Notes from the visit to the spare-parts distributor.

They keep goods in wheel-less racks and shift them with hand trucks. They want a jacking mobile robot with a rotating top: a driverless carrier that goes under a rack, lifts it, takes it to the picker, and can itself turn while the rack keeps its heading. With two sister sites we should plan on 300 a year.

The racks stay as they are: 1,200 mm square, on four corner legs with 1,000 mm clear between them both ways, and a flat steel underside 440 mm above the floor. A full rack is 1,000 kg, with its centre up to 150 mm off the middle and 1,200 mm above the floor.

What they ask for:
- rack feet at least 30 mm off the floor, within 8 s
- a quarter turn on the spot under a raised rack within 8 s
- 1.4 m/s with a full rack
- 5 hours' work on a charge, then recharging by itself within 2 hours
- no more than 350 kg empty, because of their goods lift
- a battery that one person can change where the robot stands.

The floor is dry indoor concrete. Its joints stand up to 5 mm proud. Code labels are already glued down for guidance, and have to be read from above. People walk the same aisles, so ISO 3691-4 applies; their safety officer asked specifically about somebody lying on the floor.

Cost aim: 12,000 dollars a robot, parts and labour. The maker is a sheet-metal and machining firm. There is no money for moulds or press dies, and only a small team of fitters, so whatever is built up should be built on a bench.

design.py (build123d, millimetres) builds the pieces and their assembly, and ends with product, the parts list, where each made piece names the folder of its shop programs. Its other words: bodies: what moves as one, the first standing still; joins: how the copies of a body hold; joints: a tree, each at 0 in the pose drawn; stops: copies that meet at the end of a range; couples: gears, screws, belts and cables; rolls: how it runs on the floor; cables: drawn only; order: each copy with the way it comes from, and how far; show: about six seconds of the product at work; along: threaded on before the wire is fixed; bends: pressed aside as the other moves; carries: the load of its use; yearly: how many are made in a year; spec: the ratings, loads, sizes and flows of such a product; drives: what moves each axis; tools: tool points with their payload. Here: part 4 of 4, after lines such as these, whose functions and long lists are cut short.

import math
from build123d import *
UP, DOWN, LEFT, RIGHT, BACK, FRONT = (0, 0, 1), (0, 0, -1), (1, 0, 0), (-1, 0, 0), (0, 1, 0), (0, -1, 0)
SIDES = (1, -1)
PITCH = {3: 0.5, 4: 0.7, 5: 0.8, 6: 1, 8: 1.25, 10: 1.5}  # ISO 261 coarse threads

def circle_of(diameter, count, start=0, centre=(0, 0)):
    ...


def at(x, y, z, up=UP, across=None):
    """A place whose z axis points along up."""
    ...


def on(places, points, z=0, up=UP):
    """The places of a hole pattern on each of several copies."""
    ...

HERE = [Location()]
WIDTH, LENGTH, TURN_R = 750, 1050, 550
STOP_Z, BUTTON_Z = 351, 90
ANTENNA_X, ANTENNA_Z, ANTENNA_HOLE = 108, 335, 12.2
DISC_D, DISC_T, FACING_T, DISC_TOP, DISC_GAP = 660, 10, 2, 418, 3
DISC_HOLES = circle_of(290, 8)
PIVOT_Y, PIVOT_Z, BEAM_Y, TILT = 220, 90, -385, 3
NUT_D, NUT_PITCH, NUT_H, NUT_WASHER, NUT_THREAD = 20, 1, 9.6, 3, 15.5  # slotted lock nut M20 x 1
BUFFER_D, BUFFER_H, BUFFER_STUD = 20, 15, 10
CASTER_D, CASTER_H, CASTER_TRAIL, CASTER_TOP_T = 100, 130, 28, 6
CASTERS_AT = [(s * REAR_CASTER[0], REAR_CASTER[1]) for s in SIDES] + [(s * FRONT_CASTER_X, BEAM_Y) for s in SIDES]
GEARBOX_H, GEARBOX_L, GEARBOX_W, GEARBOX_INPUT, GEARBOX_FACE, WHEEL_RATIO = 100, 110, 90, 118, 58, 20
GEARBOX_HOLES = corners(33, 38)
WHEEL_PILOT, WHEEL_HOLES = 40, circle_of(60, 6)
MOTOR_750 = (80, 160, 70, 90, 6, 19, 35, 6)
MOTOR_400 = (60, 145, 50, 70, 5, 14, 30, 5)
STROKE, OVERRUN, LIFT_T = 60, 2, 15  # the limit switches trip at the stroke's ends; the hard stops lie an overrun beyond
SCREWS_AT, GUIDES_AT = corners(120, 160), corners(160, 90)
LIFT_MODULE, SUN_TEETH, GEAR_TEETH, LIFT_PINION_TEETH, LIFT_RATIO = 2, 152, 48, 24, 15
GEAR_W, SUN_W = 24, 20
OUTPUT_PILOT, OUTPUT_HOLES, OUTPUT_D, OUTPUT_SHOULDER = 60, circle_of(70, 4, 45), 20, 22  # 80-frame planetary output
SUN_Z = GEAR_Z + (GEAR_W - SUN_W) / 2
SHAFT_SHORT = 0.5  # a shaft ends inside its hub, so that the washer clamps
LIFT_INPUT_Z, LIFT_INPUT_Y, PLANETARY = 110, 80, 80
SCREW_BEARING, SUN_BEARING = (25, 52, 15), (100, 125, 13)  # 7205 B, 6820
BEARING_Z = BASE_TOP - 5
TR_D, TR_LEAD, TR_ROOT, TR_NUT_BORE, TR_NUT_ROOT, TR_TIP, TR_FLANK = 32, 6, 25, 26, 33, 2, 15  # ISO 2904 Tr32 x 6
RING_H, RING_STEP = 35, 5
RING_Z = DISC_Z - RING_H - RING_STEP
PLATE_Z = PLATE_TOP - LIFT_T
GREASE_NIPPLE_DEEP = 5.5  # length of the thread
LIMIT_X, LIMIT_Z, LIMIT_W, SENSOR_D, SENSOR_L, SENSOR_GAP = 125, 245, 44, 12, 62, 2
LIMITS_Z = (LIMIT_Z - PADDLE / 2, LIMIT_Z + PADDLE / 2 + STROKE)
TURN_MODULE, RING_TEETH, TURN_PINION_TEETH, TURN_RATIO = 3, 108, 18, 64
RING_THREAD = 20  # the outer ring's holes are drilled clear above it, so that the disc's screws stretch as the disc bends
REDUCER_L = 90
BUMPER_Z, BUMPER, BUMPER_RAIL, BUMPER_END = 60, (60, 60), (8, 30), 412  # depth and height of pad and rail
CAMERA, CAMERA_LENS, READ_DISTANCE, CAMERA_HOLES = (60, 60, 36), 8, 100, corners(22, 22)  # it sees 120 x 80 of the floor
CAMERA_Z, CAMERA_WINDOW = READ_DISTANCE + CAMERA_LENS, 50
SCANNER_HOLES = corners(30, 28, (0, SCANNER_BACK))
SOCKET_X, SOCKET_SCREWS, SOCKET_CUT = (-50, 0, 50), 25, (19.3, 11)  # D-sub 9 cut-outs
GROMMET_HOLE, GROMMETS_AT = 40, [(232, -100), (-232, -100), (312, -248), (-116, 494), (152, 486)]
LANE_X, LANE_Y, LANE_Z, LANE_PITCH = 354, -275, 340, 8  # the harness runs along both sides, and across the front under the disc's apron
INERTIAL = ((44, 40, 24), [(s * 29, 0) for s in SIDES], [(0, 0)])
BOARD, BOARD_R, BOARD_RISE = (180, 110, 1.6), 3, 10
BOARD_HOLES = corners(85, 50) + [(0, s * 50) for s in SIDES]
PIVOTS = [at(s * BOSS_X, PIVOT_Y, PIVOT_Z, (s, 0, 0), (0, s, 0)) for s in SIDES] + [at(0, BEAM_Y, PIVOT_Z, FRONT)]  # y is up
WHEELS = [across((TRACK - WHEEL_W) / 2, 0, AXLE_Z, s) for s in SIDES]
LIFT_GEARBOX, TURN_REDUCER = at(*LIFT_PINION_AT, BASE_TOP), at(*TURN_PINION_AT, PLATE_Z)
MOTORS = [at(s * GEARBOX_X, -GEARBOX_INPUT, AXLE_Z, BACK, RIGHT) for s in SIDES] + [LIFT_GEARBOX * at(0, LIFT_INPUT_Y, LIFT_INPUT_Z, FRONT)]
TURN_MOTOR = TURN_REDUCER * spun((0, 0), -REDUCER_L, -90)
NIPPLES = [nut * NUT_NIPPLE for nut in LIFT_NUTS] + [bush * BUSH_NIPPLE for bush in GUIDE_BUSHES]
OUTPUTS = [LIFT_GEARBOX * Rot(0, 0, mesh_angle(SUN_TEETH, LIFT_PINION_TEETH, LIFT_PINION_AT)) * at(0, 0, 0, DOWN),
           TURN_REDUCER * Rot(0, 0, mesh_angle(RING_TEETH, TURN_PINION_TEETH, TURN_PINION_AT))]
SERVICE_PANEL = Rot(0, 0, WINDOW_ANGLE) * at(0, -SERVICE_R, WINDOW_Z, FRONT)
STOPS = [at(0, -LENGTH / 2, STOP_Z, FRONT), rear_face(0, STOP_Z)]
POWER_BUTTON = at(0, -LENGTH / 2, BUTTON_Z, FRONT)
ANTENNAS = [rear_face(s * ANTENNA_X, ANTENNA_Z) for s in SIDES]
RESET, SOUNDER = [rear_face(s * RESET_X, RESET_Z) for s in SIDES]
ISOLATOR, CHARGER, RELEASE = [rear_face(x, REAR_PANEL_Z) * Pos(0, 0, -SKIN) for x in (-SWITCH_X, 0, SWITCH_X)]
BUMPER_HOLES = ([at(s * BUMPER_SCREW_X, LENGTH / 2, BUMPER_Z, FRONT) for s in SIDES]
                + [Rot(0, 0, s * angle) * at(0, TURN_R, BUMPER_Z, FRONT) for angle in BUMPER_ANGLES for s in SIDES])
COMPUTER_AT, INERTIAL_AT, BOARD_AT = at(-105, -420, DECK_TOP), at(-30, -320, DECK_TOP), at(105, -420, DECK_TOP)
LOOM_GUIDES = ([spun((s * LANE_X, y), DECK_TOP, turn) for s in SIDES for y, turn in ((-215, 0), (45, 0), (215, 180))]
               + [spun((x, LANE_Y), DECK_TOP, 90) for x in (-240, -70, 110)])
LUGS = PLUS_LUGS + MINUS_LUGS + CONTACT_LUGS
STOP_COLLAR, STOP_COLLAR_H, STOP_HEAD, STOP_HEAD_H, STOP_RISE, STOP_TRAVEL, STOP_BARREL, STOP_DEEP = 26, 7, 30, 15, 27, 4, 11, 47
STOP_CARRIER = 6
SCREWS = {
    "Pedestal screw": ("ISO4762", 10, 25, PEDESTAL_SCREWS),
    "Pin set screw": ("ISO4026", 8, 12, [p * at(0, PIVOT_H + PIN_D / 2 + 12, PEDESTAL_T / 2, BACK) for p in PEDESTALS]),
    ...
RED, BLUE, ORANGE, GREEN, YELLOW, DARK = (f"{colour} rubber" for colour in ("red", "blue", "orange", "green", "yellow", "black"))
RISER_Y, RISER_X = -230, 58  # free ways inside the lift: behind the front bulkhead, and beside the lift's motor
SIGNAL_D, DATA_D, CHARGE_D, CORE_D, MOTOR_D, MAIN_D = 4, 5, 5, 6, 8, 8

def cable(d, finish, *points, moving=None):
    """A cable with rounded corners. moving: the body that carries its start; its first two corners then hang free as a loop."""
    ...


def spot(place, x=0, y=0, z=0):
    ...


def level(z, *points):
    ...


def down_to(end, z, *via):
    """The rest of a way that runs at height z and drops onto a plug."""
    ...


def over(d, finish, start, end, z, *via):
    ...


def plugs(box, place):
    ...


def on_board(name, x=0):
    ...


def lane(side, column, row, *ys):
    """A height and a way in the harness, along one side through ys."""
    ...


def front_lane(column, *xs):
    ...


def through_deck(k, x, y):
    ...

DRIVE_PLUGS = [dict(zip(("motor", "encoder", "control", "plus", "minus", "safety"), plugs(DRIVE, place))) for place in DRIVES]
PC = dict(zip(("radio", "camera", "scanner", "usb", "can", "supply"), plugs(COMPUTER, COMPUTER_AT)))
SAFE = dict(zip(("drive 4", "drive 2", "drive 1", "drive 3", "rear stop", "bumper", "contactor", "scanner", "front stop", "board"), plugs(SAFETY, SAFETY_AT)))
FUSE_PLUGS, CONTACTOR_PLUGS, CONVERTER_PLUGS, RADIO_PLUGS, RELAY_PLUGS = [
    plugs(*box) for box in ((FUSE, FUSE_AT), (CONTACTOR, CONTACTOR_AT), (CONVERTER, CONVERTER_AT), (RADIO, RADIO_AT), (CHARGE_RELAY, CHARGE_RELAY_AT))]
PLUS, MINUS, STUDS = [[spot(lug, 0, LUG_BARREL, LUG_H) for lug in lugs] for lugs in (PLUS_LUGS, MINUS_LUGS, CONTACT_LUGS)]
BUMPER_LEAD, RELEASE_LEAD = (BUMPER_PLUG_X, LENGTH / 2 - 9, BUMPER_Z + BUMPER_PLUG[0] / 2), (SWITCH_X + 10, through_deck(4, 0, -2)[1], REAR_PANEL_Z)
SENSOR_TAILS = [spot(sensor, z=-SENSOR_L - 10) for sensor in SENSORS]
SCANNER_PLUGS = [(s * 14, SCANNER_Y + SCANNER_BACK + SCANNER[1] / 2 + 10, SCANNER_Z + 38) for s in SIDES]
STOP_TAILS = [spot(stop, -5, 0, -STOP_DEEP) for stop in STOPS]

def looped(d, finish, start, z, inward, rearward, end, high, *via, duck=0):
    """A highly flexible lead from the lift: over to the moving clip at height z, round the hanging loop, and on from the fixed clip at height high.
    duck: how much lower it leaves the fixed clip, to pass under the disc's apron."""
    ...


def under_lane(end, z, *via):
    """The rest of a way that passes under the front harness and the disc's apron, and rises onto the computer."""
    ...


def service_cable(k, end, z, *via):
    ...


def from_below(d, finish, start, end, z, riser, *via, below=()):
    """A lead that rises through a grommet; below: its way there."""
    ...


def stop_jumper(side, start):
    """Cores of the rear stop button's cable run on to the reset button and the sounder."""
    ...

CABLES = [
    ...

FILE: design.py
    # 24 V
    over(SIGNAL_D, RED, FUSE_PLUGS[2], CONVERTER_PLUGS[0], 372, (-120, 420), (100, 420)), over(SIGNAL_D, BLUE, MINUS[0], CONVERTER_PLUGS[1], 368, (0, 372)),
    over(DATA_D, DARK, CONVERTER_PLUGS[2], on_board("supply"), *lane(1, 1, 1, 310, -295)), over(SIGNAL_D, DARK, on_board("computer supply"), PC["supply"], 326),
    over(SIGNAL_D, DARK, RELAY_PLUGS[2], on_board("charge"), *lane(-1, 0, 4, 340, -255), (-225, -315), (0, -360)),
    from_below(DATA_D, DARK, RELEASE_LEAD, on_board("release"), lane(1, 1, 2)[0], through_deck(4, -10, -2), (290, 445), *lane(1, 1, 2, 385, -360)[1:]),
    # Control cables of the drives
    over(DATA_D, DARK, DRIVE_PLUGS[0]["control"], on_board("drive 1"), 324, (250, -135), (250, -255)),
    over(DATA_D, DARK, DRIVE_PLUGS[1]["control"], on_board("drive 2"), 324, (-262, -135), *front_lane(0, -262, 55)),
    over(DATA_D, DARK, DRIVE_PLUGS[2]["control"], on_board("drive 3"), *lane(1, 0, 0, 95, -265)),
    over(DATA_D, DARK, DRIVE_PLUGS[3]["control"], on_board("drive 4"), *lane(-1, 0, 0, 95), *front_lane(1, -350, 20)),
    # The safety circuit has cables of its own
    over(DATA_D, YELLOW, DRIVE_PLUGS[0]["safety"], SAFE["drive 1"], 332, *front_lane(0, 274, -290)),
    over(DATA_D, YELLOW, DRIVE_PLUGS[1]["safety"], SAFE["drive 2"], 332),
    over(DATA_D, YELLOW, DRIVE_PLUGS[2]["safety"], SAFE["drive 3"], *lane(1, 0, 1, 110), *front_lane(1, 350, -269)),
    over(DATA_D, YELLOW, DRIVE_PLUGS[3]["safety"], SAFE["drive 4"], lane(-1, 0, 1)[0], (-325, 148), *lane(-1, 0, 1, 110, -285)[1:]),
    over(SIGNAL_D, YELLOW, CONTACTOR_PLUGS[2], SAFE["contactor"], *lane(-1, 1, 2, 319, -335)), over(DATA_D, YELLOW, SAFE["board"], on_board("safety"), 366),
    cable(DATA_D, YELLOW, SCANNER_PLUGS[0], (SCANNER_PLUGS[0][0], RISER_Y, SCANNER_PLUGS[0][2]),
          *level(298, (SCANNER_PLUGS[0][0], RISER_Y), (-280, -255), (-280, -300)), *down_to(SAFE["scanner"], LANE_Z, (-280, -300))),
    # The bumper's and the hood's leads are long enough to draw their cover off 150 and unplug them
    cable(SIGNAL_D, YELLOW, BUMPER_LEAD, *level(90, BUMPER_LEAD, (-174, 505)), *level(210, (-174, 505), through_deck(3, -10, -6)), *level(285, through_deck(3, -10, -6), (-200, 485)),
          *down_to(SAFE["bumper"], lane(-1, 1, 0)[0], (-305, 440), *lane(-1, 1, 0, 385, -345)[1:])),
    cable(SIGNAL_D, YELLOW, STOP_TAILS[0], *level(STOP_Z, (STOP_TAILS[0][0], -445), (-100, -445), (-100, -490)), *down_to(SAFE["front stop"], 336, (-200, -470))),
    cable(DATA_D, YELLOW, STOP_TAILS[1], *level(STOP_Z, (STOP_TAILS[1][0], 455)), *down_to(SAFE["rear stop"], lane(-1, 1, 4)[0], (-70, 455), (-280, 455), *lane(-1, 1, 4, 385, -327)[1:])),
    stop_jumper(1, spot(RESET, z=-20)), stop_jumper(-1, spot(SOUNDER, z=-40)),
    # Switches and the power button
    cable(SIGNAL_D, DARK, SENSOR_TAILS[0], *level(LIMITS_Z[0], (RISER_X, 0), (RISER_X, -205), (80, RISER_Y)), *down_to(on_board("limit 1"), 304, (80, RISER_Y))),
    cable(SIGNAL_D, DARK, SENSOR_TAILS[1], *down_to(on_board("limit 2"), LIMITS_Z[1], (RISER_X, 0), (RISER_X, -240))),
    looped(SIGNAL_D, DARK, SENSOR_TAILS[2], 308, -2.8, 2.9, on_board("home"), *lane(1, 0, 2, 260, -300), duck=LANE_PITCH),
    cable(SIGNAL_D, DARK, spot(POWER_BUTTON, z=-20), (0, -482, BUTTON_Z), *level(125, (32, -482), (32, -404)), *level(174, (32, -404), (32, RISER_Y)),
          *down_to(on_board("button"), 304, (32, RISER_Y), (47, -365), (47, -395))),
    # Data
    cable(DATA_D, GREEN, SCANNER_PLUGS[1], (SCANNER_PLUGS[1][0], RISER_Y, SCANNER_PLUGS[1][2]), *under_lane(PC["scanner"], 290, (SCANNER_PLUGS[1][0], RISER_Y))),
    cable(DATA_D, GREEN, (0, 0, CAMERA_Z + CAMERA[2] + 14), *level(205, (0, 0), (-RISER_X, -50), (-RISER_X, RISER_Y)), *under_lane(PC["camera"], 290, (-RISER_X, RISER_Y))),
    over(DATA_D, GREEN, RADIO_PLUGS[2], PC["radio"], lane(-1, 1, 3)[0], (-300, 434), *lane(-1, 1, 3, 385, -385)[1:]),
    *[cable(3, DARK, spot(antenna, z=-14), *down_to(plug, ANTENNA_Z, *[(s * x, y) for x, y in ((ANTENNA_X, 435), (55, 435), (55, 492), (28, 492))]))
      for s, antenna, plug in zip(SIDES, ANTENNAS, RADIO_PLUGS[1::-1])],
    over(SIGNAL_D, DARK, plugs(INERTIAL, INERTIAL_AT)[0], on_board("inertial"), 316), over(SIGNAL_D, DARK, PC["can"], on_board("computer"), 336, (-40, -450)),
    service_cable(0, on_board("service", 3), 376, (240, -375)), service_cable(1, PC["usb"], 384, (250, -380)), service_cable(2, on_board("service", -3), 392, (260, -395)),
]

# ---- The product

def n(name, first=1, last=None):
    """The names of a piece's copies, from first to last."""
    return [f"{name}-{k}" for k in range(first, (last or first) + 1)]


def nth(name, k, count):
    """The k-th set of count copies."""
    return n(name, (k - 1) * count + 1, k * count)


def made(name, material, finish, **more):
    return {name: {"folder": name.lower().replace(" ", "_"), "material": material, "finish": finish, **more}}


def bought(name, what, material, finish, grams, *threads, **more):
    return {name: {"bought": what, "material": material, "finish": finish, "grams": grams, **({"threads": list(threads)} if threads else {}), **more}}


def thread(place, d, length, pitch=None, male=False):
    """A thread that runs from a place against its z axis."""
    return {"male": male, "d": d, "pitch": pitch or PITCH[d], "from": tuple(place.position), "to": tuple((place * Pos(0, 0, -length)).position)}


def tapped(points, d, length, z=0, up=UP):
    return [thread(place, d, length) for place in on(HERE, points, z, up)]


def motor_taps(place, motor):
    return [thread(p, motor[4], 14) for p in on([place], circle_of(motor[3], 4, 45), 0, DOWN)]


def put(names, way=UP, travel=300, **more):
    return {"put": [names] if isinstance(names, str) else names, "from": way, "travel": travel, **more}


def axis_of(place, sign=1):
    return tuple(round(sign * v, 6) for v in Plane(place).z_dir)


def fix(name, first=1, last=None):
    """Screws of one kind that go in from one side."""
    length, places = SCREWS[name][2:]
    return put(n(name, first, last or len(places)), axis_of(places[first - 1]), length + 2)


def group(name, *steps):
    return {"group": name, "steps": list(steps)}


def first(*names):
    return {"put": list(names)}


def hinge(name, on_body, point, axis, **more):
    return {"name": name, "type": "hinge", "on": on_body, "moves": name, "at": tuple(point), "axis": axis, **more}


def paired(one, others, how):
    return [[one, other, how] for other in others]


S235, S355, DC01, C45 = "mild steel S235", "structural steel S355", "steel DC01", "steel C45"
ALLOY, BRONZE, ACETAL = "alloy steel 42CrMo4", "phosphor bronze", "acetal (POM)"
WHITE, GREY, BLACK, ZINC, OXIDE = "#f6f6f4 paint", "#5f6266 paint", "#2b2d30 paint", "zinc steel", "blackened steel"
SERVO_750 = "brushless servo motor 48 V 750 W, 80 flange, 2.39 N m at 3000 rpm, 17-bit safety encoder, 24 V spring brake"
SERVO_400 = "brushless servo motor 48 V 400 W, 60 flange, 1.27 N m at 3000 rpm, 17-bit safety encoder, 24 V spring brake"
WHEEL_GEARBOX = "right-angle wheel gearbox 20:1, flange output, 120 N m, 6 kN radial, sealed"
LIFT_REDUCER = "right-angle planetary gearbox 15:1, 80 frame, 50 N m"
TURN_GEARBOX = "planetary reducer 64:1, 80 frame, 50 N m, 150 N m in an emergency stop"
SLEWING_RING = "sealed four-point ball bearing slewing ring 166 x 330 x 40, outside teeth module 3 x 108"
CASTER = "twin-wheel swivel castor 100, polyurethane, plate 100 x 80, 600 kg"
TYRE = "press-on band tyre 200 x 60, bore 160, cast polyurethane 92 Shore A on a steel band, 700 kg"
BEARING_7205, BEARING_6820 = "angular-contact ball bearing 7205 B 2RS, 25 x 52 x 15", "ball bearing 6820 2RS, 100 x 125 x 13"
STOP_BUTTON = "low-profile mushroom emergency stop, 22 mm hole, 30 mm head, 2 NC, 24 V 3 A"
BUTTON = "piezo power button 25 mm, lit 24 V, copper anodised"
P_CLIP = "P-clip 13 mm, band 12 wide, rubber-lined steel, M5"
THIN_NUT = "thin panel nut M12 x 1, 17 across flats, 4 high"
ISOLATOR_SWITCH = "battery isolator switch 60 V 150 A, panel mount"
KEY_SWITCH = "panel key switch 22 mm, 2 positions, maintained, 2 NO, 24 V 3 A"
RESET_BUTTON, SOUNDER_UNIT = "piezo reset button 25 mm, 24 V, long pulse, blue anodised", "panel sounder 22 mm, 24 V 0.5 W, 85 dB"
SAFETY_BUMPER = "pressure-sensitive safety bumper 60 x 60 on a curved aluminium rail, 24 V, two channels, 40 mm overtravel"

PIECES = {
    **made("Floor plate", S355, GREY), **made("Web", S235, GREY), **made("Front bulkhead", S235, GREY), **made("Rear bulkhead", S235, GREY),
    **made("Nose rib", S235, GREY), **made("Cross tube", S235, GREY), **made("Side post", S235, GREY), **made("Lift post", S235, GREY),
    **made("Pedestal", S355, ZINC), **made("Pivot pin", ALLOY, OXIDE), **made("Pivot boss", S355, BLACK), **made("Rocker arm", S355, BLACK),
    **made("Caster beam", S355, BLACK), **made("Gearbox plate", S355, BLACK), **made("Caster plate", S355, BLACK),
    **made("Wheel hub", "aluminium 6061-T6", "aluminium"), **made("Wheel guard", DC01, ZINC),
    **made("Lift base", S355, ZINC), **made("Bearing housing", C45, OXIDE), **made("Lift screw", C45, "steel"), **made("Gear spacer", C45, OXIDE),
    **made("Screw gear", ALLOY, OXIDE), **made("Sun gear", C45, OXIDE), **made("Sun hub", C45, OXIDE), **made("Lift pinion", ALLOY, OXIDE),
    **made("End washer", C45, OXIDE), **made("Guide shaft", C45, "chrome"), **made("Guide bush", BRONZE, "bronze"), **made("Lift nut", BRONZE, "bronze"),
    **made("Lift plate", S355, ZINC), **made("Limit bracket", DC01, ZINC), **made("Limit flag", DC01, ZINC), **made("Turn pinion", ALLOY, OXIDE),
    **made("Disc", S355, GREY), **made("Disc facing", "rubber NBR", "#585858 rubber"), **made("Home flag", S235, GREY),
    **made("Camera bracket", DC01, ZINC), **made("Scanner bracket", DC01, BLACK), **made("Service bracket", DC01, ZINC),
    **made("Service panel", "stainless steel 304", "stainless steel"), **made("Battery tray", DC01, ZINC), **made("Battery strap", DC01, ZINC),
    **made("Cover post", "free-cutting steel 11SMnPb30", ZINC), **made("Front skirt", DC01, GREY), **made("Ledge", DC01, GREY),
    **made("Rear skirt", DC01, GREY), **made("Side hatch", DC01, GREY), **made("Upper deck", "aluminium 5052-H32", GREY),
    **made("Hood", DC01, WHITE), **made("Hood cheek", DC01, WHITE), **made("Hood collar", DC01, WHITE), **made("Disc apron", DC01, GREY),
    **made("Camera pane", "acrylic", "clear"), **made("Battery pad", "foam", "black rubber"), **made("Skirt bracket", S235, ZINC),
    **made("Hood bracket", S235, ZINC), **made("Loom guide", DC01, ZINC), **made("Loop anchor", DC01, ZINC), **made("Screw sleeve", "aluminium 6063-T6", "aluminium"),
    **made("Charge block", "phenolic laminate", "black plastic"), **made("Charge contact", "copper", "nickel"),
    **made("Bus base", ACETAL, "black plastic"), **made("Bus bar", "copper", "copper"), **made("Control board", "FR4", "green plastic"),
    **{name: {"bought": f"{standard} M{d}x{length}", "finish": ZINC} for name, (standard, d, length, _) in SCREWS.items()},
    "Lock nut washer": {"bought": "ISO7089 M20"}, "Clip washer": {"bought": "ISO7089 M5"}, "Angle washer": {"bought": "ISO7089 M5"},
    "Tray nut": {"bought": "CLINCH M6"},
    **bought("Base shim", "shim ring 15 x 21 x 1, steel, DIN 988", "steel", "steel", 1.3),
    **bought("Base washer", "large or penny washer ISO7093 M10, 30 x 2.5, zinc steel", "steel", ZINC, 12),
    **bought("Keeper washer", "large or penny washer M5, 20 x 1.2, zinc steel", "steel", ZINC, 2.8),
    **bought("Grease nipple", "grease nipple M6, DIN 71412 A, straight", "steel", ZINC, 3.1, thread(Location(), 6, GREASE_NIPPLE_DEEP, male=True)),
    **bought("Cable clip", P_CLIP, "steel", ZINC, 6.1), **bought("Clip liner", P_CLIP, "rubber", "black rubber", 1.4, flexible=True),
    **bought("Disc seal", "flocked EPDM lip seal strip 14 x 3.5, self-adhesive, 2090 long", "rubber EPDM", "black rubber", 60),
    **bought("Tyre band", TYRE, "steel", "steel", 1220), **bought("Tyre", TYRE, "polyurethane", "#b5651d rubber", 620),
    **bought("Switch nut", THIN_NUT, "brass", "nickel", 4.5, thread(at(0, 0, 4), 12, 4, 1)),
    **bought("Antenna nut", THIN_NUT, "brass", "nickel", 4.5, thread(at(0, 0, 4), 12, 4, 1)),
    **bought("Spring washer", "conical spring washer 6.4 x 14 x 1.5, pressed flat", "spring steel", ZINC, 1.4),
    **bought("Floor plug", "closed rubber grommet for a 63 mm hole, 10 mm plate", "rubber", "black rubber", 19),
    **bought("Lock nut", "self-locking slotted round nut GUK M20 x 1", "steel", ZINC, 28, thread(at(0, 0, NUT_H), NUT_D, NUT_H, NUT_PITCH)),
    **bought("Buffer", "polyurethane buffer 20 x 15, 90 Shore A, 3 kN, one stud M6 x 10", "polyurethane", "black rubber", 12, thread(Location(), 6, BUFFER_STUD, male=True)),
    **bought("Pivot bush", "flanged sintered bush 25 x 32 x 25, flange 39 x 3.5", "sintered bronze", "bronze", 61),
    **bought("Caster top", CASTER, "steel", ZINC, 560), **bought("Caster fork", CASTER, "steel", ZINC, 550),
    **bought("Caster wheels", CASTER, "polyurethane", "#b5651d rubber", 820),
    **bought("Wheel gearbox", WHEEL_GEARBOX, "aluminium", "aluminium", 3300, *motor_taps(at(0, -GEARBOX_INPUT, 0, BACK), MOTOR_750),
             *[thread(at(s * GEARBOX_H / 2, y, z, (s, 0, 0)), 8, 16) for s in SIDES for z, y in GEARBOX_HOLES]),
    **bought("Wheel gearbox input", WHEEL_GEARBOX, "steel", "steel", 250),
    **bought("Wheel gearbox output", WHEEL_GEARBOX, "steel", "steel", 1600, *tapped(WHEEL_HOLES, 8, 12.5, GEARBOX_FACE)),
    **bought("Large servo", SERVO_750, "aluminium", "black paint", 2700), **bought("Large servo shaft", SERVO_750, "steel", "steel", 700),
    **bought("Small servo", SERVO_400, "aluminium", "black paint", 1400), **bought("Small servo shaft", SERVO_400, "steel", "steel", 350),
    **bought("Lift gearbox", LIFT_REDUCER, "steel", "aluminium", 4000, *motor_taps(at(0, LIFT_INPUT_Y, LIFT_INPUT_Z, FRONT), MOTOR_750),
             *tapped(OUTPUT_HOLES, 6, 14, 0, DOWN)),
    **bought("Lift gearbox input", LIFT_REDUCER, "steel", "steel", 220),

    **bought("Lift gearbox output", LIFT_REDUCER, "steel", "steel", 650, *tapped([(0, 0)], 8, 19, OUTPUT_SHOULDER + GEAR_W - SHAFT_SHORT)),
    **bought("Turn reducer", TURN_GEARBOX, "steel", "aluminium", 2000, *motor_taps(at(0, 0, -REDUCER_L), MOTOR_400), *tapped(OUTPUT_HOLES, 6, 14)),
    **bought("Turn reducer input", TURN_GEARBOX, "steel", "steel", 200),
    **bought("Turn reducer output", TURN_GEARBOX, "steel", "steel", 225, *tapped([(0, 0)], 8, 19, OUTPUT_SHOULDER + GEAR_W - SHAFT_SHORT)),
    **bought("Slewing inner ring", SLEWING_RING, ALLOY, "steel", 8300),
    **bought("Slewing outer ring", SLEWING_RING, ALLOY, "steel", 7200, *tapped(DISC_HOLES, 8, RING_THREAD, RING_STEP + RING_THREAD)),
    **bought("Screw bearing outer ring", BEARING_7205, "bearing steel 100Cr6", "steel", 90),
    **bought("Screw bearing inner ring", BEARING_7205, "bearing steel 100Cr6", "steel", 40),
    **bought("Sun bearing outer ring", BEARING_6820, "bearing steel 100Cr6", "steel", 190),
    **bought("Sun bearing inner ring", BEARING_6820, "bearing steel 100Cr6", "steel", 130),
    **bought("Housing circlip", "bore circlip DIN 472 52 x 2, groove 55 x 2.15", "spring steel", OXIDE, 9, flexible=True),
    **bought("Hub circlip", "shaft circlip DIN 471 100 x 3, groove 96.5 x 3.15", "spring steel", OXIDE, 51),
    **bought("Gear key", "parallel key DIN6885 A 8 x 7 x 20, steel C45", C45, "steel", 8),
    **bought("Pinion key", "parallel key DIN6885 A 6 x 6 x 20, steel C45", C45, "steel", 5),
    **bought("Proximity switch", "inductive proximity switch M12 x 1, 24 V, PNP, 4 mm range", "brass", "nickel", 30, thread(Location(), SENSOR_D, SENSOR_L, 1, True)),
    **bought("Floor camera", "floor code camera with ring light, read distance 100 mm, 24 V 5 W, Ethernet", "aluminium", "black paint", 190,
             *tapped(CAMERA_HOLES, 4, 9, 0, DOWN)),
    **bought("Scanner", "safety laser scanner 24 V 4 W, 275 degrees, 3 m, eight field sets on paired inputs, two OSSD outputs", "aluminium", "black plastic", 700,
             *tapped(SCANNER_HOLES, 5, 10, 0, DOWN)),
    **bought("Safety controller", "programmable safety controller 24 V 5 W, PL d, two-channel inputs and timed outputs, safe speed monitor, CAN",
             "pa6", "yellow plastic", 350),
    **bought("Bumper rail", SAFETY_BUMPER, "aluminium", "aluminium", 520, *[thread(hole, 5, BUMPER_RAIL[0]) for hole in BUMPER_HOLES]),
    **bought("Bumper", SAFETY_BUMPER, "foam", "black rubber", 600),
    **bought("Sounder", SOUNDER_UNIT, "pa6", "black plastic", 22, thread(Location(), 22, 17, 1.5, True)),
    **bought("Sounder nut", SOUNDER_UNIT, "pa6", "black plastic", 4, thread(at(0, 0, 6), 22, 6, 1.5)),
    **bought("Reset button", RESET_BUTTON, "aluminium", "#1f5fb4 paint", 22, thread(Location(), 25, 14, 1, True)),
    **bought("Reset button nut", RESET_BUTTON, "brass", "nickel", 6, thread(at(0, 0, 4), 25, 4, 1)),
    **bought("Release switch", KEY_SWITCH, "pa6", "black plastic", 14, thread(Location(), 22, STOP_BARREL + STOP_CARRIER, 1.5, True)),
    **bought("Release switch key", KEY_SWITCH, "brass", "nickel", 20),
    **bought("Release switch nut", KEY_SWITCH, "pa6", "grey plastic", 4, thread(at(0, 0, 6), 22, 6, 1.5)),
    **bought("Release switch contacts", KEY_SWITCH, "pa6", "grey plastic", 28, thread(at(0, 0, -STOP_BARREL), 22, STOP_CARRIER, 1.5)),
    **bought("Serial socket", "D-sub 9 panel socket, M3 inserts", "pa6", "black plastic", 9, *tapped([(s * SOCKET_SCREWS / 2, 0) for s in SIDES], 3, 6)),
    **bought("USB socket", "USB A panel socket in a D-sub 9 shell, M3 inserts", "steel", "nickel", 11, *tapped([(s * SOCKET_SCREWS / 2, 0) for s in SIDES], 3, 6)),
    **bought("Battery", "LiFePO4 battery pack 48 V 40 Ah, 100 A, with fuse, BMS protection and thermistor, current shunt and CAN, two handles",
             "steel", "#27496d paint", 20000),
    **bought("Power button", BUTTON, "aluminium", "#cf7f6c paint", 22, thread(Location(), 25, 14, 1, True)),
    **bought("Power button nut", BUTTON, "brass", "nickel", 6, thread(at(0, 0, 4), 25, 4, 1)),
    **bought("Isolator", ISOLATOR_SWITCH, "pa6", "black plastic", 110, thread(at(0, 0, 7), 22, 7, 1.5, True)),
    **bought("Isolator knob", ISOLATOR_SWITCH, "pa6", "red plastic", 6),
    **bought("Isolator nut", ISOLATOR_SWITCH, "pa6", "black plastic", 4, thread(at(0, 0, 6), 22, 6, 1.5)),
    **bought("Grommet", "rubber grommet for a 40 mm hole, 40 x 32, 8 mm panel", "rubber", "black rubber", 9),
    **bought("Servo drive", "servo drive 48 V, 25 A rated, 70 A peak, CANopen, two-channel STO, SS1 and safe speed, brake output and release input, chopper, precharge",
             "aluminium", "#30343a paint", 420),
    **bought("Computer", "fanless navigation computer 24 V 25 W, CAN, Ethernet, USB", "aluminium", "aluminium", 1000),
    **bought("Inertial unit", "inertial measurement unit 5 V 0.5 W, six axes, serial", "aluminium", "#c0281e paint", 70),
    **bought("Radio", "industrial Wi-Fi client 24 V 4 W, two antenna ports", "aluminium", "#30343a paint", 220),
    **bought("Converter", "DC-DC converter 48 V to 24 V 200 W, fused input", "aluminium", "aluminium", 620),
    **bought("Main fuse", "fuse holder with an 80 A 80 V bolt-down fuse, and fused taps of 10 A and 40 A", "pa6", "black plastic", 130),
    **bought("Contactor", "DC contactor 60 V 150 A, mirror contact, coil 24 V 4 W", "pa6", "black plastic", 330),
    **bought("Charge relay", "DC power relay 60 V 50 A, normally open, coil 24 V 3 W, with a sense lead on its inlet", "pa6", "black plastic", 160),
    **bought("Cable lug", "tinned copper cable lug M6, angled", "copper", "tin", 7),
    **bought("Standoff", "male-female hexagon standoff M3 x 10 + 6, 5.5 across flats, brass", "brass", "brass", 2.2,
             thread(Location(), 3, 6, male=True), thread(at(0, 0, BOARD_RISE), 3, 6)),
    **bought("Stop button body", STOP_BUTTON, "pa6", "white plastic", 14, thread(Location(), 22, STOP_BARREL + STOP_CARRIER, 1.5, True)),
    **bought("Stop button head", STOP_BUTTON, "pa6", "#e00a28 plastic", 9),
    **bought("Stop button nut", STOP_BUTTON, "pa6", "grey plastic", 4, thread(at(0, 0, 6), 22, 6, 1.5)),
    **bought("Stop button contacts", STOP_BUTTON, "pa6", "grey plastic", 28, thread(at(0, 0, -STOP_BARREL), 22, STOP_CARRIER, 1.5)),
    **bought("Antenna", "Wi-Fi puck antenna, stud M12 x 1", "abs", "white plastic", 30, thread(Location(), 12, 14, 1, True)),
}

HANDS = ("left", "right")
CASTER_ON = ("left rocker", "right rocker", "beam", "beam")


def caster_mount(k):
    return n("Caster plate", k) + n("Caster top", k) + nth("Caster screw", k, 4)


def end_washer(k):
    return n("End washer", k) + n("End screw", k)


BODIES = {"chassis": ["Floor plate-1"], "beam": ["Caster beam-1", "Pivot boss-3", *nth("Pivot bush", 3, 2), *caster_mount(3), *caster_mount(4)]}
# Nothing sets the beam and the rockers but the floor under their wheels
JOINTS = [hinge("beam", "chassis", PIVOTS[2].position, BACK, range=[-TILT, TILT], holds_by="load")]
COUPLES = []
for k, hand in enumerate(HANDS, 1):
    BODIES[f"{hand} rocker"] = [*n("Rocker arm", k), *n("Pivot boss", k), *nth("Pivot bush", k, 2), *n("Gearbox plate", k), *caster_mount(k),
                                *n("Wheel gearbox", k), *nth("Gearbox screw", k, 4), *n("Large servo", k), *nth("Motor screw", k, 4)]
    BODIES[f"{hand} wheel"] = [*n("Wheel hub", k), *n("Tyre band", k), *n("Tyre", k), *n("Wheel gearbox output", k), *nth("Wheel screw", k, 6)]
    BODIES[f"{hand} rotor"] = n("Large servo shaft", k) + n("Wheel gearbox input", k)
    JOINTS += [hinge(f"{hand} rocker", "chassis", PIVOTS[k - 1].position, LEFT, range=[-TILT, TILT], holds_by="load"),
               hinge(f"{hand} wheel", f"{hand} rocker", WHEELS[k - 1].position, LEFT),
               hinge(f"{hand} rotor", f"{hand} rocker", MOTORS[k - 1].position, BACK)]
    COUPLES.append({"follows": f"{hand} rotor", "drive": f"{hand} wheel", "ratio": SIDES[k - 1] * WHEEL_RATIO, "unit": True,
                    "between": n("Wheel gearbox input", k) + n("Wheel gearbox output", k)})
for k, (x, y) in enumerate(CASTERS_AT, 1):
    BODIES |= {f"swivel {k}": n("Caster fork", k), f"caster {k}": n("Caster wheels", k)}
    JOINTS += [hinge(f"swivel {k}", CASTER_ON[k - 1], (x, y, CASTER_H - 14), UP), hinge(f"caster {k}", f"swivel {k}", (x, y + CASTER_TRAIL, CASTER_D / 2), LEFT)]
for k, point in enumerate(SCREWS_AT, 1):
    BODIES[f"screw {k}"] = [*n("Lift screw", k), *nth("Screw bearing inner ring", k, 2), *n("Gear spacer", k), *n("Gear key", k), *n("Screw gear", k),
                            *n("Lock nut washer", 3 + k), *n("Lock nut", 3 + k), *end_washer(k)]
    JOINTS.append(hinge(f"screw {k}", "chassis", (*point, BEARING_Z + SCREW_BEARING[2]), UP))
BODIES |= {
    "lift": ["Lift plate-1", *n("Lift nut", 1, 4), *n("Lift nut screw", 1, 16), *n("Guide bush", 1, 4), *n("Guide bush screw", 1, 12), "Limit flag-1",
             *n("Screw sleeve", 1, 4), *n("Grease nipple", 1, 8), "Loop anchor-1", "Cable clip-1", "Clip liner-1", "Clip washer-1", "Clip screw-1",
             *n("Limit screw", 3, 6), "Slewing inner ring-1", *n("Ring screw", 1, 8), "Turn reducer-1", *n("Output screw", 5, 8), "Small servo-1",
             *n("Turn motor screw", 1, 4), "Proximity switch-3", *n("Switch nut", 5, 6)],
    "sun": ["Sun gear-1", "Sun bearing outer ring-1", *n("Keeper washer", 1, 4), *n("Keeper screw", 1, 4)],
    "lift pinion": ["Lift pinion-1", "Lift gearbox output-1", "Pinion key-1", *end_washer(9)],
    "lift rotor": ["Large servo shaft-3", "Lift gearbox input-1"],
    "turntable": ["Disc-1", "Disc facing-1", "Disc apron-1", "Home flag-1", "Slewing outer ring-1", *n("Disc screw", 1, 8)],
    "turn pinion": ["Turn pinion-1", "Turn reducer output-1", "Pinion key-2", *end_washer(10)],
    "turn rotor": ["Small servo shaft-1", "Turn reducer input-1"],
    "front stop": ["Stop button head-1"], "rear stop": ["Stop button head-2"], "isolator": ["Isolator knob-1"], "brake release": ["Release switch key-1"],
}
JOINTS += [
    {"name": "lift", "type": "slide", "on": "chassis", "moves": "lift", "at": (0, 0, PLATE_Z), "axis": UP, "range": [-OVERRUN, STROKE + OVERRUN]},
    hinge("sun", "chassis", (0, 0, SUN_Z), UP), hinge("lift pinion", "chassis", LIFT_GEARBOX.position, UP),
    hinge("lift rotor", "chassis", MOTORS[2].position, BACK),
    hinge("turntable", "lift", (0, 0, RING_Z + RING_H / 2), UP), hinge("turn pinion", "lift", TURN_REDUCER.position, UP),
    hinge("turn rotor", "lift", TURN_MOTOR.position, UP),
    *[{"name": name, "type": "slide", "on": "chassis", "moves": name, "at": tuple(place.position), "axis": axis_of(place, -1), "range": [0, STOP_TRAVEL]}
      for name, place in zip(("front stop", "rear stop"), STOPS)],
    hinge("isolator", "chassis", ISOLATOR.position, BACK, range=[0, 90]), hinge("brake release", "chassis", RELEASE.position, BACK, range=[0, 90]),
]
COUPLES += [
    {"follows": "screw 1", "drive": "lift", "ratio": -360 / TR_LEAD, "between": ["Lift screw-1", "Lift nut-1"]},
    {"follows": "sun", "drive": "screw 1", "ratio": -GEAR_TEETH / SUN_TEETH, "between": ["Sun gear-1", "Screw gear-1"]},
    *[{"follows": f"screw {k}", "drive": "sun", "ratio": -SUN_TEETH / GEAR_TEETH, "between": [f"Screw gear-{k}", "Sun gear-1"]} for k in (2, 3, 4)],
    {"follows": "lift pinion", "drive": "sun", "ratio": -SUN_TEETH / LIFT_PINION_TEETH, "between": ["Lift pinion-1", "Sun gear-1"]},
    {"follows": "lift rotor", "drive": "lift pinion", "ratio": LIFT_RATIO, "unit": True, "between": ["Lift gearbox input-1", "Lift gearbox output-1"]},
    {"follows": "turn pinion", "drive": "turntable", "ratio": -RING_TEETH / TURN_PINION_TEETH, "between": ["Turn pinion-1", "Slewing outer ring-1"]},
    {"follows": "turn rotor", "drive": "turn pinion", "ratio": TURN_RATIO, "unit": True, "between": ["Turn reducer input-1", "Turn reducer output-1"]},
]

# The chassis, rockers and beam are MAG welded; the hood's pieces, the disc's apron and the home flag are TIG welded
JOINS = [
    *paired("Floor plate-1", [*n("Lift post", 1, 4), "Front bulkhead-1", "Rear bulkhead-1", *n("Web", 1, 2), *n("Nose rib", 1, 2), *n("Side post", 1, 4)], "weld"),
    *[j for web in n("Web", 1, 2) for j in paired(web, ["Front bulkhead-1", "Rear bulkhead-1", *n("Cross tube", 1, 3)], "weld")],
    *paired("Front bulkhead-1", n("Nose rib", 1, 2), "weld"), *paired("Rear bulkhead-1", n("Side post", 1, 2), "weld"),
    # The front tube takes the nose ribs' thrust: it is welded to them, and along both corners to the bulkhead; the upper seam is dressed flush
    *paired("Cross tube-1", ["Front bulkhead-1", *n("Nose rib", 1, 2)], "weld"),
    *[j for k in (1, 2) for j in paired(f"Rocker arm-{k}", n("Pivot boss", k) + n("Gearbox plate", k) + n("Caster plate", k), "weld")],
    *paired("Caster beam-1", ["Pivot boss-3", *n("Caster plate", 3, 4)], "weld"),
    *[j for k in (1, 2, 3) for j in paired(f"Pivot boss-{k}", nth("Pivot bush", k, 2), "press")],
    *[[f"Tyre band-{k}", f"Wheel hub-{k}", "press"] for k in (1, 2)], *paired("Battery tray-1", n("Tray nut", 1, 2), "press"),
    *[[f"Screw sleeve-{k}", f"Lift nut-{k}", "glue"] for k in (1, 2, 3, 4)], ["Disc seal-1", "Hood collar-1", "glue"],
    *[j for k in (1, 2, 3, 4) for j in paired(f"Lift screw-{k}", nth("Screw bearing inner ring", k, 2), "press")],
    *[[f"Housing circlip-{k}", f"Bearing housing-{k}", "snap"] for k in (1, 2, 3, 4)],
    ["Sun bearing outer ring-1", "Sun gear-1", "press"], ["Hub circlip-1", "Sun hub-1", "snap"],
    ["Disc facing-1", "Disc-1", "glue"], *paired("Disc-1", ["Home flag-1", "Disc apron-1"], "weld"),
    ["Camera pane-1", "Floor plate-1", "glue"], ["Battery pad-1", "Battery strap-1", "glue"], *paired("Floor plate-1", n("Floor plug", 1, 4), "snap"),
    *paired("Hood-1", ["Hood collar-1", *n("Hood cheek", 1, 4)], "weld"), *paired("Upper deck-1", n("Grommet", 1, len(GROMMETS_AT)), "snap"),
]


def caster_steps(k):
    return [put([f"Caster top-{k}", f"Caster fork-{k}", f"Caster wheels-{k}"], DOWN, 40), fix("Caster screw", 4 * k - 3, 4 * k)]


def pivot_steps(k):
    out, back = axis_of(PIVOTS[k - 1]), axis_of(PIVOTS[k - 1], -1)
    return [put(f"Pivot bush-{2 * k - 1}", out, 30), put(f"Pivot bush-{2 * k}", back, 30), put(f"Pedestal-{2 * k - 1}", back, 30),
            put(f"Pivot pin-{k}", back, 160), put(f"Pedestal-{2 * k}", out, 45), put(f"Lock nut washer-{k}", out, 25), put(f"Lock nut-{k}", out, 20),
            fix("Pin set screw", 2 * k - 1, 2 * k)]


def rocker_steps(k):
    out = (SIDES[k - 1], 0, 0)
    return [group(f"wheel {k}", first(f"Wheel hub-{k}"), put([f"Tyre band-{k}", f"Tyre-{k}"], out, 70)),
            group(f"rocker {k}", first(f"Rocker arm-{k}"), put(f"Pivot boss-{k}", out, 100), put(n("Gearbox plate", k) + n("Caster plate", k), DOWN, 30),
                  *pivot_steps(k), *caster_steps(k),
                  put([f"Wheel gearbox-{k}", f"Wheel gearbox input-{k}", f"Wheel gearbox output-{k}"], DOWN, 150), fix("Gearbox screw", 4 * k - 3, 4 * k),
                  put([f"Large servo-{k}", f"Large servo shaft-{k}"], FRONT, 50), fix("Motor screw", 4 * k - 3, 4 * k),
                  put(f"@wheel {k}", out, 30), fix("Wheel screw", 6 * k - 5, 6 * k)),
            put(f"@rocker {k}"), fix("Pedestal screw", 4 * k - 3, 4 * k)]


def jack_steps(k):
    rings = [[f"Screw bearing outer ring-{i}", f"Screw bearing inner ring-{i}"] for i in (2 * k - 1, 2 * k)]
    # The four nuts are set level by meshing each gear a tooth further: one tooth is 0.125 of lift
    return [group(f"jack {k}", first(f"Bearing housing-{k}"), put(rings[0], UP, 50), put(rings[1], UP, 35), put(f"Housing circlip-{k}", UP, 15),
                  put(f"Lift screw-{k}", UP, 110)),
            put(f"@jack {k}", UP, 80), fix("Housing screw", 4 * k - 3, 4 * k), put(f"Gear spacer-{k}", DOWN, 65), put(f"Gear key-{k}", (math.copysign(1, SCREWS_AT[k - 1][0]), 0, 0), 10),
            put(f"Screw gear-{k}", DOWN, 50), put(f"Lock nut washer-{3 + k}", DOWN, 25), put(f"Lock nut-{3 + k}", DOWN, 20),
            group(f"nut {k}", first(f"Lift nut-{k}"), put(f"Screw sleeve-{k}", DOWN, 15)), put(f"@nut {k}", UP, 185, lead=TR_LEAD, at=(*SCREWS_AT[k - 1], 0))]


def terminal_steps(start, end, way):
    return [put(n("Cable lug", start, end), way, 20), put(n("Spring washer", start, end), way, 20), fix("Terminal screw", start, end)]


def clip_steps(k):
    return [put([f"Cable clip-{k}", f"Clip liner-{k}"], FRONT, 10), put(f"Clip washer-{k}", FRONT, 10), fix("Clip screw", k, k)]


def stop_steps(k):
    out, back = axis_of(STOPS[k - 1]), axis_of(STOPS[k - 1], -1)
    return [put([f"Stop button body-{k}", f"Stop button head-{k}"], out, 25), put(f"Stop button nut-{k}", back, 20), put(f"Stop button contacts-{k}", back, 20)]


def pinion_steps(k, name, way):
    return [put(f"Pinion key-{k}", tuple(Plane(OUTPUTS[k - 1]).x_dir), 6), put(name, way, 40), put(f"End washer-{8 + k}", way, 15), fix("End screw", 8 + k, 8 + k)]


OUTWARD = axis_of(SERVICE_PANEL)
ORDER = [
    first("Floor plate-1"), put(n("Lift post", 1, 4), UP, 30), put(["Front bulkhead-1", "Rear bulkhead-1"], UP, 30), put(n("Web", 1, 2)),
    put(n("Nose rib", 1, 2)), put(n("Side post", 1, 4)), put(n("Cross tube", 1, 3), UP, 50),
    put(n("Buffer", 1, 6), UP, 15), put(n("Cover post", 1, 4), UP, 15), put(n("Floor plug", 1, 4), DOWN, 15), put("Camera pane-1", UP, 15), *clip_steps(2),
    group("camera", first("Camera bracket-1"), put("Floor camera-1", UP, 20), fix("Camera screw")), put("@camera"), fix("Bracket screw", 1, 4),
    *rocker_steps(1), *rocker_steps(2),
    group("beam", first("Caster beam-1"), put("Pivot boss-3", FRONT, 100), put(n("Caster plate", 3, 4), DOWN, 30), *pivot_steps(3), *caster_steps(3), *caster_steps(4)),
    {"put": ["@beam"], "path": [(0, 0, 90), (0, -250, 0)]}, fix("Pedestal screw", 9, 12),
    group("lift", first("Lift base-1"),
          put(n("Guide shaft", 1, 4), UP, 25), put(n("End washer", 5, 8), DOWN, 15), fix("End screw", 5, 8),
          group("lift drive", first("Lift gearbox-1", "Lift gearbox input-1", "Lift gearbox output-1"),
                put(["Large servo-3", "Large servo shaft-3"], BACK, 50), fix("Motor screw", 9, 12)),
          put("Sun hub-1", UP, 60), fix("Housing screw", 17, 20),
          put("@lift drive", UP, 60), fix("Output screw", 1, 4), *pinion_steps(1, "Lift pinion-1", DOWN),
          group("sun", first("Sun gear-1"), put(["Sun bearing outer ring-1", "Sun bearing inner ring-1"], DOWN, 30),
                put(n("Keeper washer", 1, 4), DOWN, 10), fix("Keeper screw")),
          put("@sun", DOWN, 50), put("Hub circlip-1", DOWN, 15),
          *[step for k in (1, 2, 3, 4) for step in jack_steps(k)], put(n("End washer", 1, 4), UP, 15), fix("End screw", 1, 4),
          group("limit switches", first("Limit bracket-1"), put(n("Proximity switch", 1, 2), RIGHT, 40), put(["Switch nut-1", "Switch nut-3"], LEFT, 25),
                put(["Switch nut-2", "Switch nut-4"], RIGHT, 45)),
          put("@limit switches", UP, 30), fix("Limit screw", 1, 2), put(n("Guide bush", 1, 4), UP, 125),
          *[put(f"Grease nipple-{k}", axis_of(nipple), 8) for k, nipple in enumerate(NIPPLES, 1)],
          group("lift plate", first("Lift plate-1"), put(["Limit flag-1", "Loop anchor-1"], DOWN, 20), fix("Limit screw", 3, 6), *clip_steps(1),
                put("Proximity switch-3", DOWN, 60), put("Switch nut-5", UP, 40), put("Switch nut-6", DOWN, 20),
                group("turn drive", first("Turn reducer-1", "Turn reducer input-1", "Turn reducer output-1"),
                      put(["Small servo-1", "Small servo shaft-1"], DOWN, 45), fix("Turn motor screw")),
                put("@turn drive", DOWN, 60), fix("Output screw", 5, 8), *pinion_steps(2, "Turn pinion-1", UP)),
          put("@lift plate"), fix("Lift nut screw"), fix("Guide bush screw"),
          put(["Slewing inner ring-1", "Slewing outer ring-1"], UP, 60), fix("Ring screw")),
    # The shims are picked in steps of 0.1 until the base lies on all four posts; the base is centred between the side posts
    put(n("Base shim", 1, 4), UP, 10), put("@lift"), put(n("Base washer", 1, 4), UP, 10), fix("Lift base screw"),
    put(n("Wheel guard", 1, 2)), fix("Guard screw"),
    group("battery bay", first("Battery tray-1"), put(n("Tray nut", 1, 2), FRONT, 10),
          group("strap", first("Battery strap-1"), put("Battery pad-1", DOWN, 200)), put("@strap", UP, 50)),
    put("@battery bay", BACK, 320), fix("Battery screw", 1, 4),
    group("scanner", first("Scanner bracket-1"), put("Scanner-1", UP, 20), fix("Scanner screw")), put("@scanner"), fix("Bracket screw", 5, 8),
    put("Service bracket-1"), fix("Bracket screw", 9, 10),
    group("service panel", first("Service panel-1"), put([*n("Serial socket", 1, 2), "USB socket-1"], axis_of(SERVICE_PANEL, -1), 15), fix("Service screw", 1, 6)),
    put("@service panel", OUTWARD, 40), fix("Service screw", 7, 10),
    {"put": ["Ledge-1"], "path": [(0, 0, 56), (0, -300, 0)]}, fix("Ledge screw"),
    group("deck", first("Upper deck-1"), put(n("Grommet", 1, len(GROMMETS_AT)), UP, 20),
          put([*n("Servo drive", 1, 4), "Computer-1", "Inertial unit-1", "Radio-1", "Converter-1", "Main fuse-1", "Contactor-1", "Safety controller-1",
               "Charge relay-1", "Bus base-1"], UP, 20),
          fix("Box screw"), fix("Bus base screw"), put(n("Bus bar", 1, 2), UP, 20), fix("Bus bar screw"), *terminal_steps(1, len(LUGS) - 2, UP),
          put(n("Standoff", 1, len(BOARD_HOLES)), UP, 12), put("Control board-1", UP, 20), fix("Board screw"),
          put(n("Loom guide", 1, len(LOOM_GUIDES)), UP, 20), fix("Loom screw"), put(n("Hood bracket", 1, 6), UP, 20),
          put(n("Angle washer", 1, 12), UP, 10), fix("Angle screw", 1, 12),
          group("rear panel", first("Skirt bracket-1"),
                group("charge block", first("Charge block-1"), put(n("Charge contact", 1, 2), BACK, 15), fix("Contact screw"),
                      *terminal_steps(len(LUGS) - 1, len(LUGS), FRONT)),
                put("@charge block", BACK, 30), fix("Charge block screw"), put(["Isolator-1", "Isolator knob-1"], FRONT, 35), put("Isolator nut-1", BACK, 30),
                put(["Release switch-1", "Release switch key-1"], BACK, 25), put("Release switch nut-1", FRONT, 20), put("Release switch contacts-1", FRONT, 20)),
          put("@rear panel", DOWN, 20), put(n("Angle washer", 13, 14), DOWN, 10), fix("Angle screw", 13, 14)),
    put("@deck", UP, 200), fix("Deck screw"),
    put("Battery-1", BACK, 260), fix("Battery screw", 5, 6),
    group("front cover", first("Front skirt-1"), put("Power button-1", FRONT, 30), put("Power button nut-1", BACK, 25)), put("@front cover", FRONT),
    group("rear cover", first("Rear skirt-1"), put(["Bumper rail-1", "Bumper-1"], BACK, 150), *[fix("Bumper screw", k, k) for k in range(1, len(BUMPER_HOLES) + 1)]),
    put("@rear cover", BACK), fix("Skirt screw"),
    put("Side hatch-1", LEFT, 20), put("Side hatch-2", RIGHT, 20), fix("Cover screw", 1, 8), fix("Cover screw", 9, 16),
    group("hood", first("Hood-1"), put(n("Hood cheek", 1, 4), DOWN, 170), put("Hood collar-1", DOWN, 170), put("Disc seal-1", UP, 20), *stop_steps(1), *stop_steps(2),
          put(["Reset button-1", "Sounder-1"], BACK, 45), put(["Reset button nut-1", "Sounder nut-1"], FRONT, 45),
          put(n("Antenna", 1, 2), BACK, 25), put(n("Antenna nut", 1, 2), FRONT, 20)),
    put("@hood", UP, 200), fix("Hood screw", 1, 4), fix("Hood screw", 5, 8), fix("Hood screw", 9, 10), fix("Hood screw", 11, 12),
    group("disc", first("Disc-1"), put(["Home flag-1", "Disc apron-1"], DOWN, 70), put("Disc facing-1", UP, 15)), put("@disc", UP, 90), fix("Disc screw"),
]

product = {
    "name": "Jacking mobile robot with a rotating top, 1,000 kg",
    "yearly": 300,
    "pieces": PIECES,
    "bodies": BODIES,
    "joins": JOINS,
    "joints": JOINTS,
    "stops": [{"joint": "lift", "at": -OVERRUN, "between": ["Guide bush-1", "Guide shaft-1"]},
              {"joint": "lift", "at": STROKE + OVERRUN, "between": ["Lift nut-1", "End washer-1"]},
              *[{"joint": f"{hand} rocker", "at": way * TILT, "between": [f"Rocker arm-{k}", f"Buffer-{2 * k - (way < 0)}"]}
                for k, hand in enumerate(HANDS, 1) for way in SIDES],
              *[{"joint": "beam", "at": way * TILT, "between": ["Caster beam-1", f"Buffer-{6 - (way > 0)}"]} for way in SIDES]],
    "couples": COUPLES,
    "bends": [["Disc seal-1", "Disc-1"], ["Disc seal-1", "Disc apron-1"]],
    # Turntable: 1.27 N m x 64 x 6 is more than the reducer's 50 N m x 6; the drives limit lift and turntable to the values here.
    "drives": [*[{"joint": f"{hand} wheel", "by": [f"Large servo-{k}", f"Large servo shaft-{k}"], "rated": 45, "peak": 120, "speed": 900, "brake": True}
                 for k, hand in enumerate(HANDS, 1)],
               {"joint": "lift", "by": ["Large servo-3", "Large servo shaft-3"], "rated": 15000, "peak": 20000, "speed": 10, "brake": True},
               {"joint": "turntable", "by": ["Small servo-1", "Small servo shaft-1"], "rated": 150, "peak": 240, "speed": 30, "brake": True}],
    "tools": [{"on": "Disc facing-1", "at": (0, 0, DISC_TOP), "payload_kg": 1000}],
    "carries": [{"on": ["Disc facing-1"], "newtons": 9810}],
    "rolls": {"along": FRONT, "wheels": [*[[f"{hand} wheel", f"Tyre-{k}"] for k, hand in enumerate(HANDS, 1)],
                                         *[[f"caster {k}", f"Caster wheels-{k}"] for k in (1, 2, 3, 4)]]},
    # 48 V, 80 A: battery > isolator > main fuse > contactor > bus bars > four drives (25 A rated, 70 A peak; two 10 mm2 cores each).
    # 48 V, 30 A: charge contacts > charge relay > 40 A tap > isolator > battery. The contacts are dead until the board finds the charger's
    # voltage on them and closes the relay. The battery reports its charge, current and temperature to the board by CAN.
    # 24 V standby, 8 A: converter, fed ahead of the contactor > control board (6.3 A fuse) > 1.6 A fuse > diode > power button and key switch.
    # An outside supply at a service socket joins behind that diode, through one of its own: it frees the brakes, and can't start the robot.
    # 24 V, 5 A: the power button latches a switch on the board, which lets go once the computer has shut down > computer (which feeds
    # radio and camera over Ethernet), the drives' logic and brakes, charge relay, and safety controller (which feeds scanner and sounder).
    # 5 V, 0.5 A and 3.3 V: made on the board, for the inertial unit and the controller.
    # Left wheel, right wheel, turn and lift motor: drives 1 to 4; a motor cable holds the phases and the brake, an encoder cable lies beside it.
    # Safety, PL d to ISO 3691-4: stop buttons, scanner and bumper reach the safety controller on two channels each. On a trip the motors
    # brake at 1 m/s2, or 0.5 with a rack up (SS1); after 3 s at most it takes both STO channels off each drive, so that the brakes close at rest. A stop button
    # also opens the contactor, whose mirror contact is read back, and wants the reset button.
    # The controller picks the scanner's field by the drives' safe speeds and the lift's state: 1.8 m at 1.57 m/s, 2.6 m with a rack up,
    # and on the way under a rack a short, narrow one at 0.2 m/s. Reversing and turning on the spot are held to 0.2 m/s at the bumper, which
    # stops it in 30; the sounder warns. With a rack up, speed is held to 1.4 m/s, reversing and turning on the spot to 0.15, starts to 0.5 m/s2
    # and curves to 0.1. The bumper doesn't cover the rack's rear legs: reversing with a rack up still needs a rear scanner.
    # The key switch frees the wheels' brakes from the standby rail, with the robot on or off, and holds the drives in STO.
    # Limit and home switches go to the board's inputs; scanner, camera and radio reach the computer by Ethernet, and the board reaches it by CAN.
    "cables": CABLES,
    "order": ORDER,
    "show": [{"move": {"roll": 300}, "seconds": 1}, {"move": {"lift": STROKE}, "seconds": 1.5}, {"move": {"turntable": 180}, "seconds": 1.5},
             {"move": {"roll": 600, "turntable": 90}, "seconds": 1}, {"move": {"lift": 0}, "seconds": 1.5}, {"move": {"roll": 0}, "seconds": 1}],
    "spec": {"size": [None, WIDTH, DISC_TOP], "grams": 290000, "volts": 48, "watts": 350, "run_hours": 5},
}
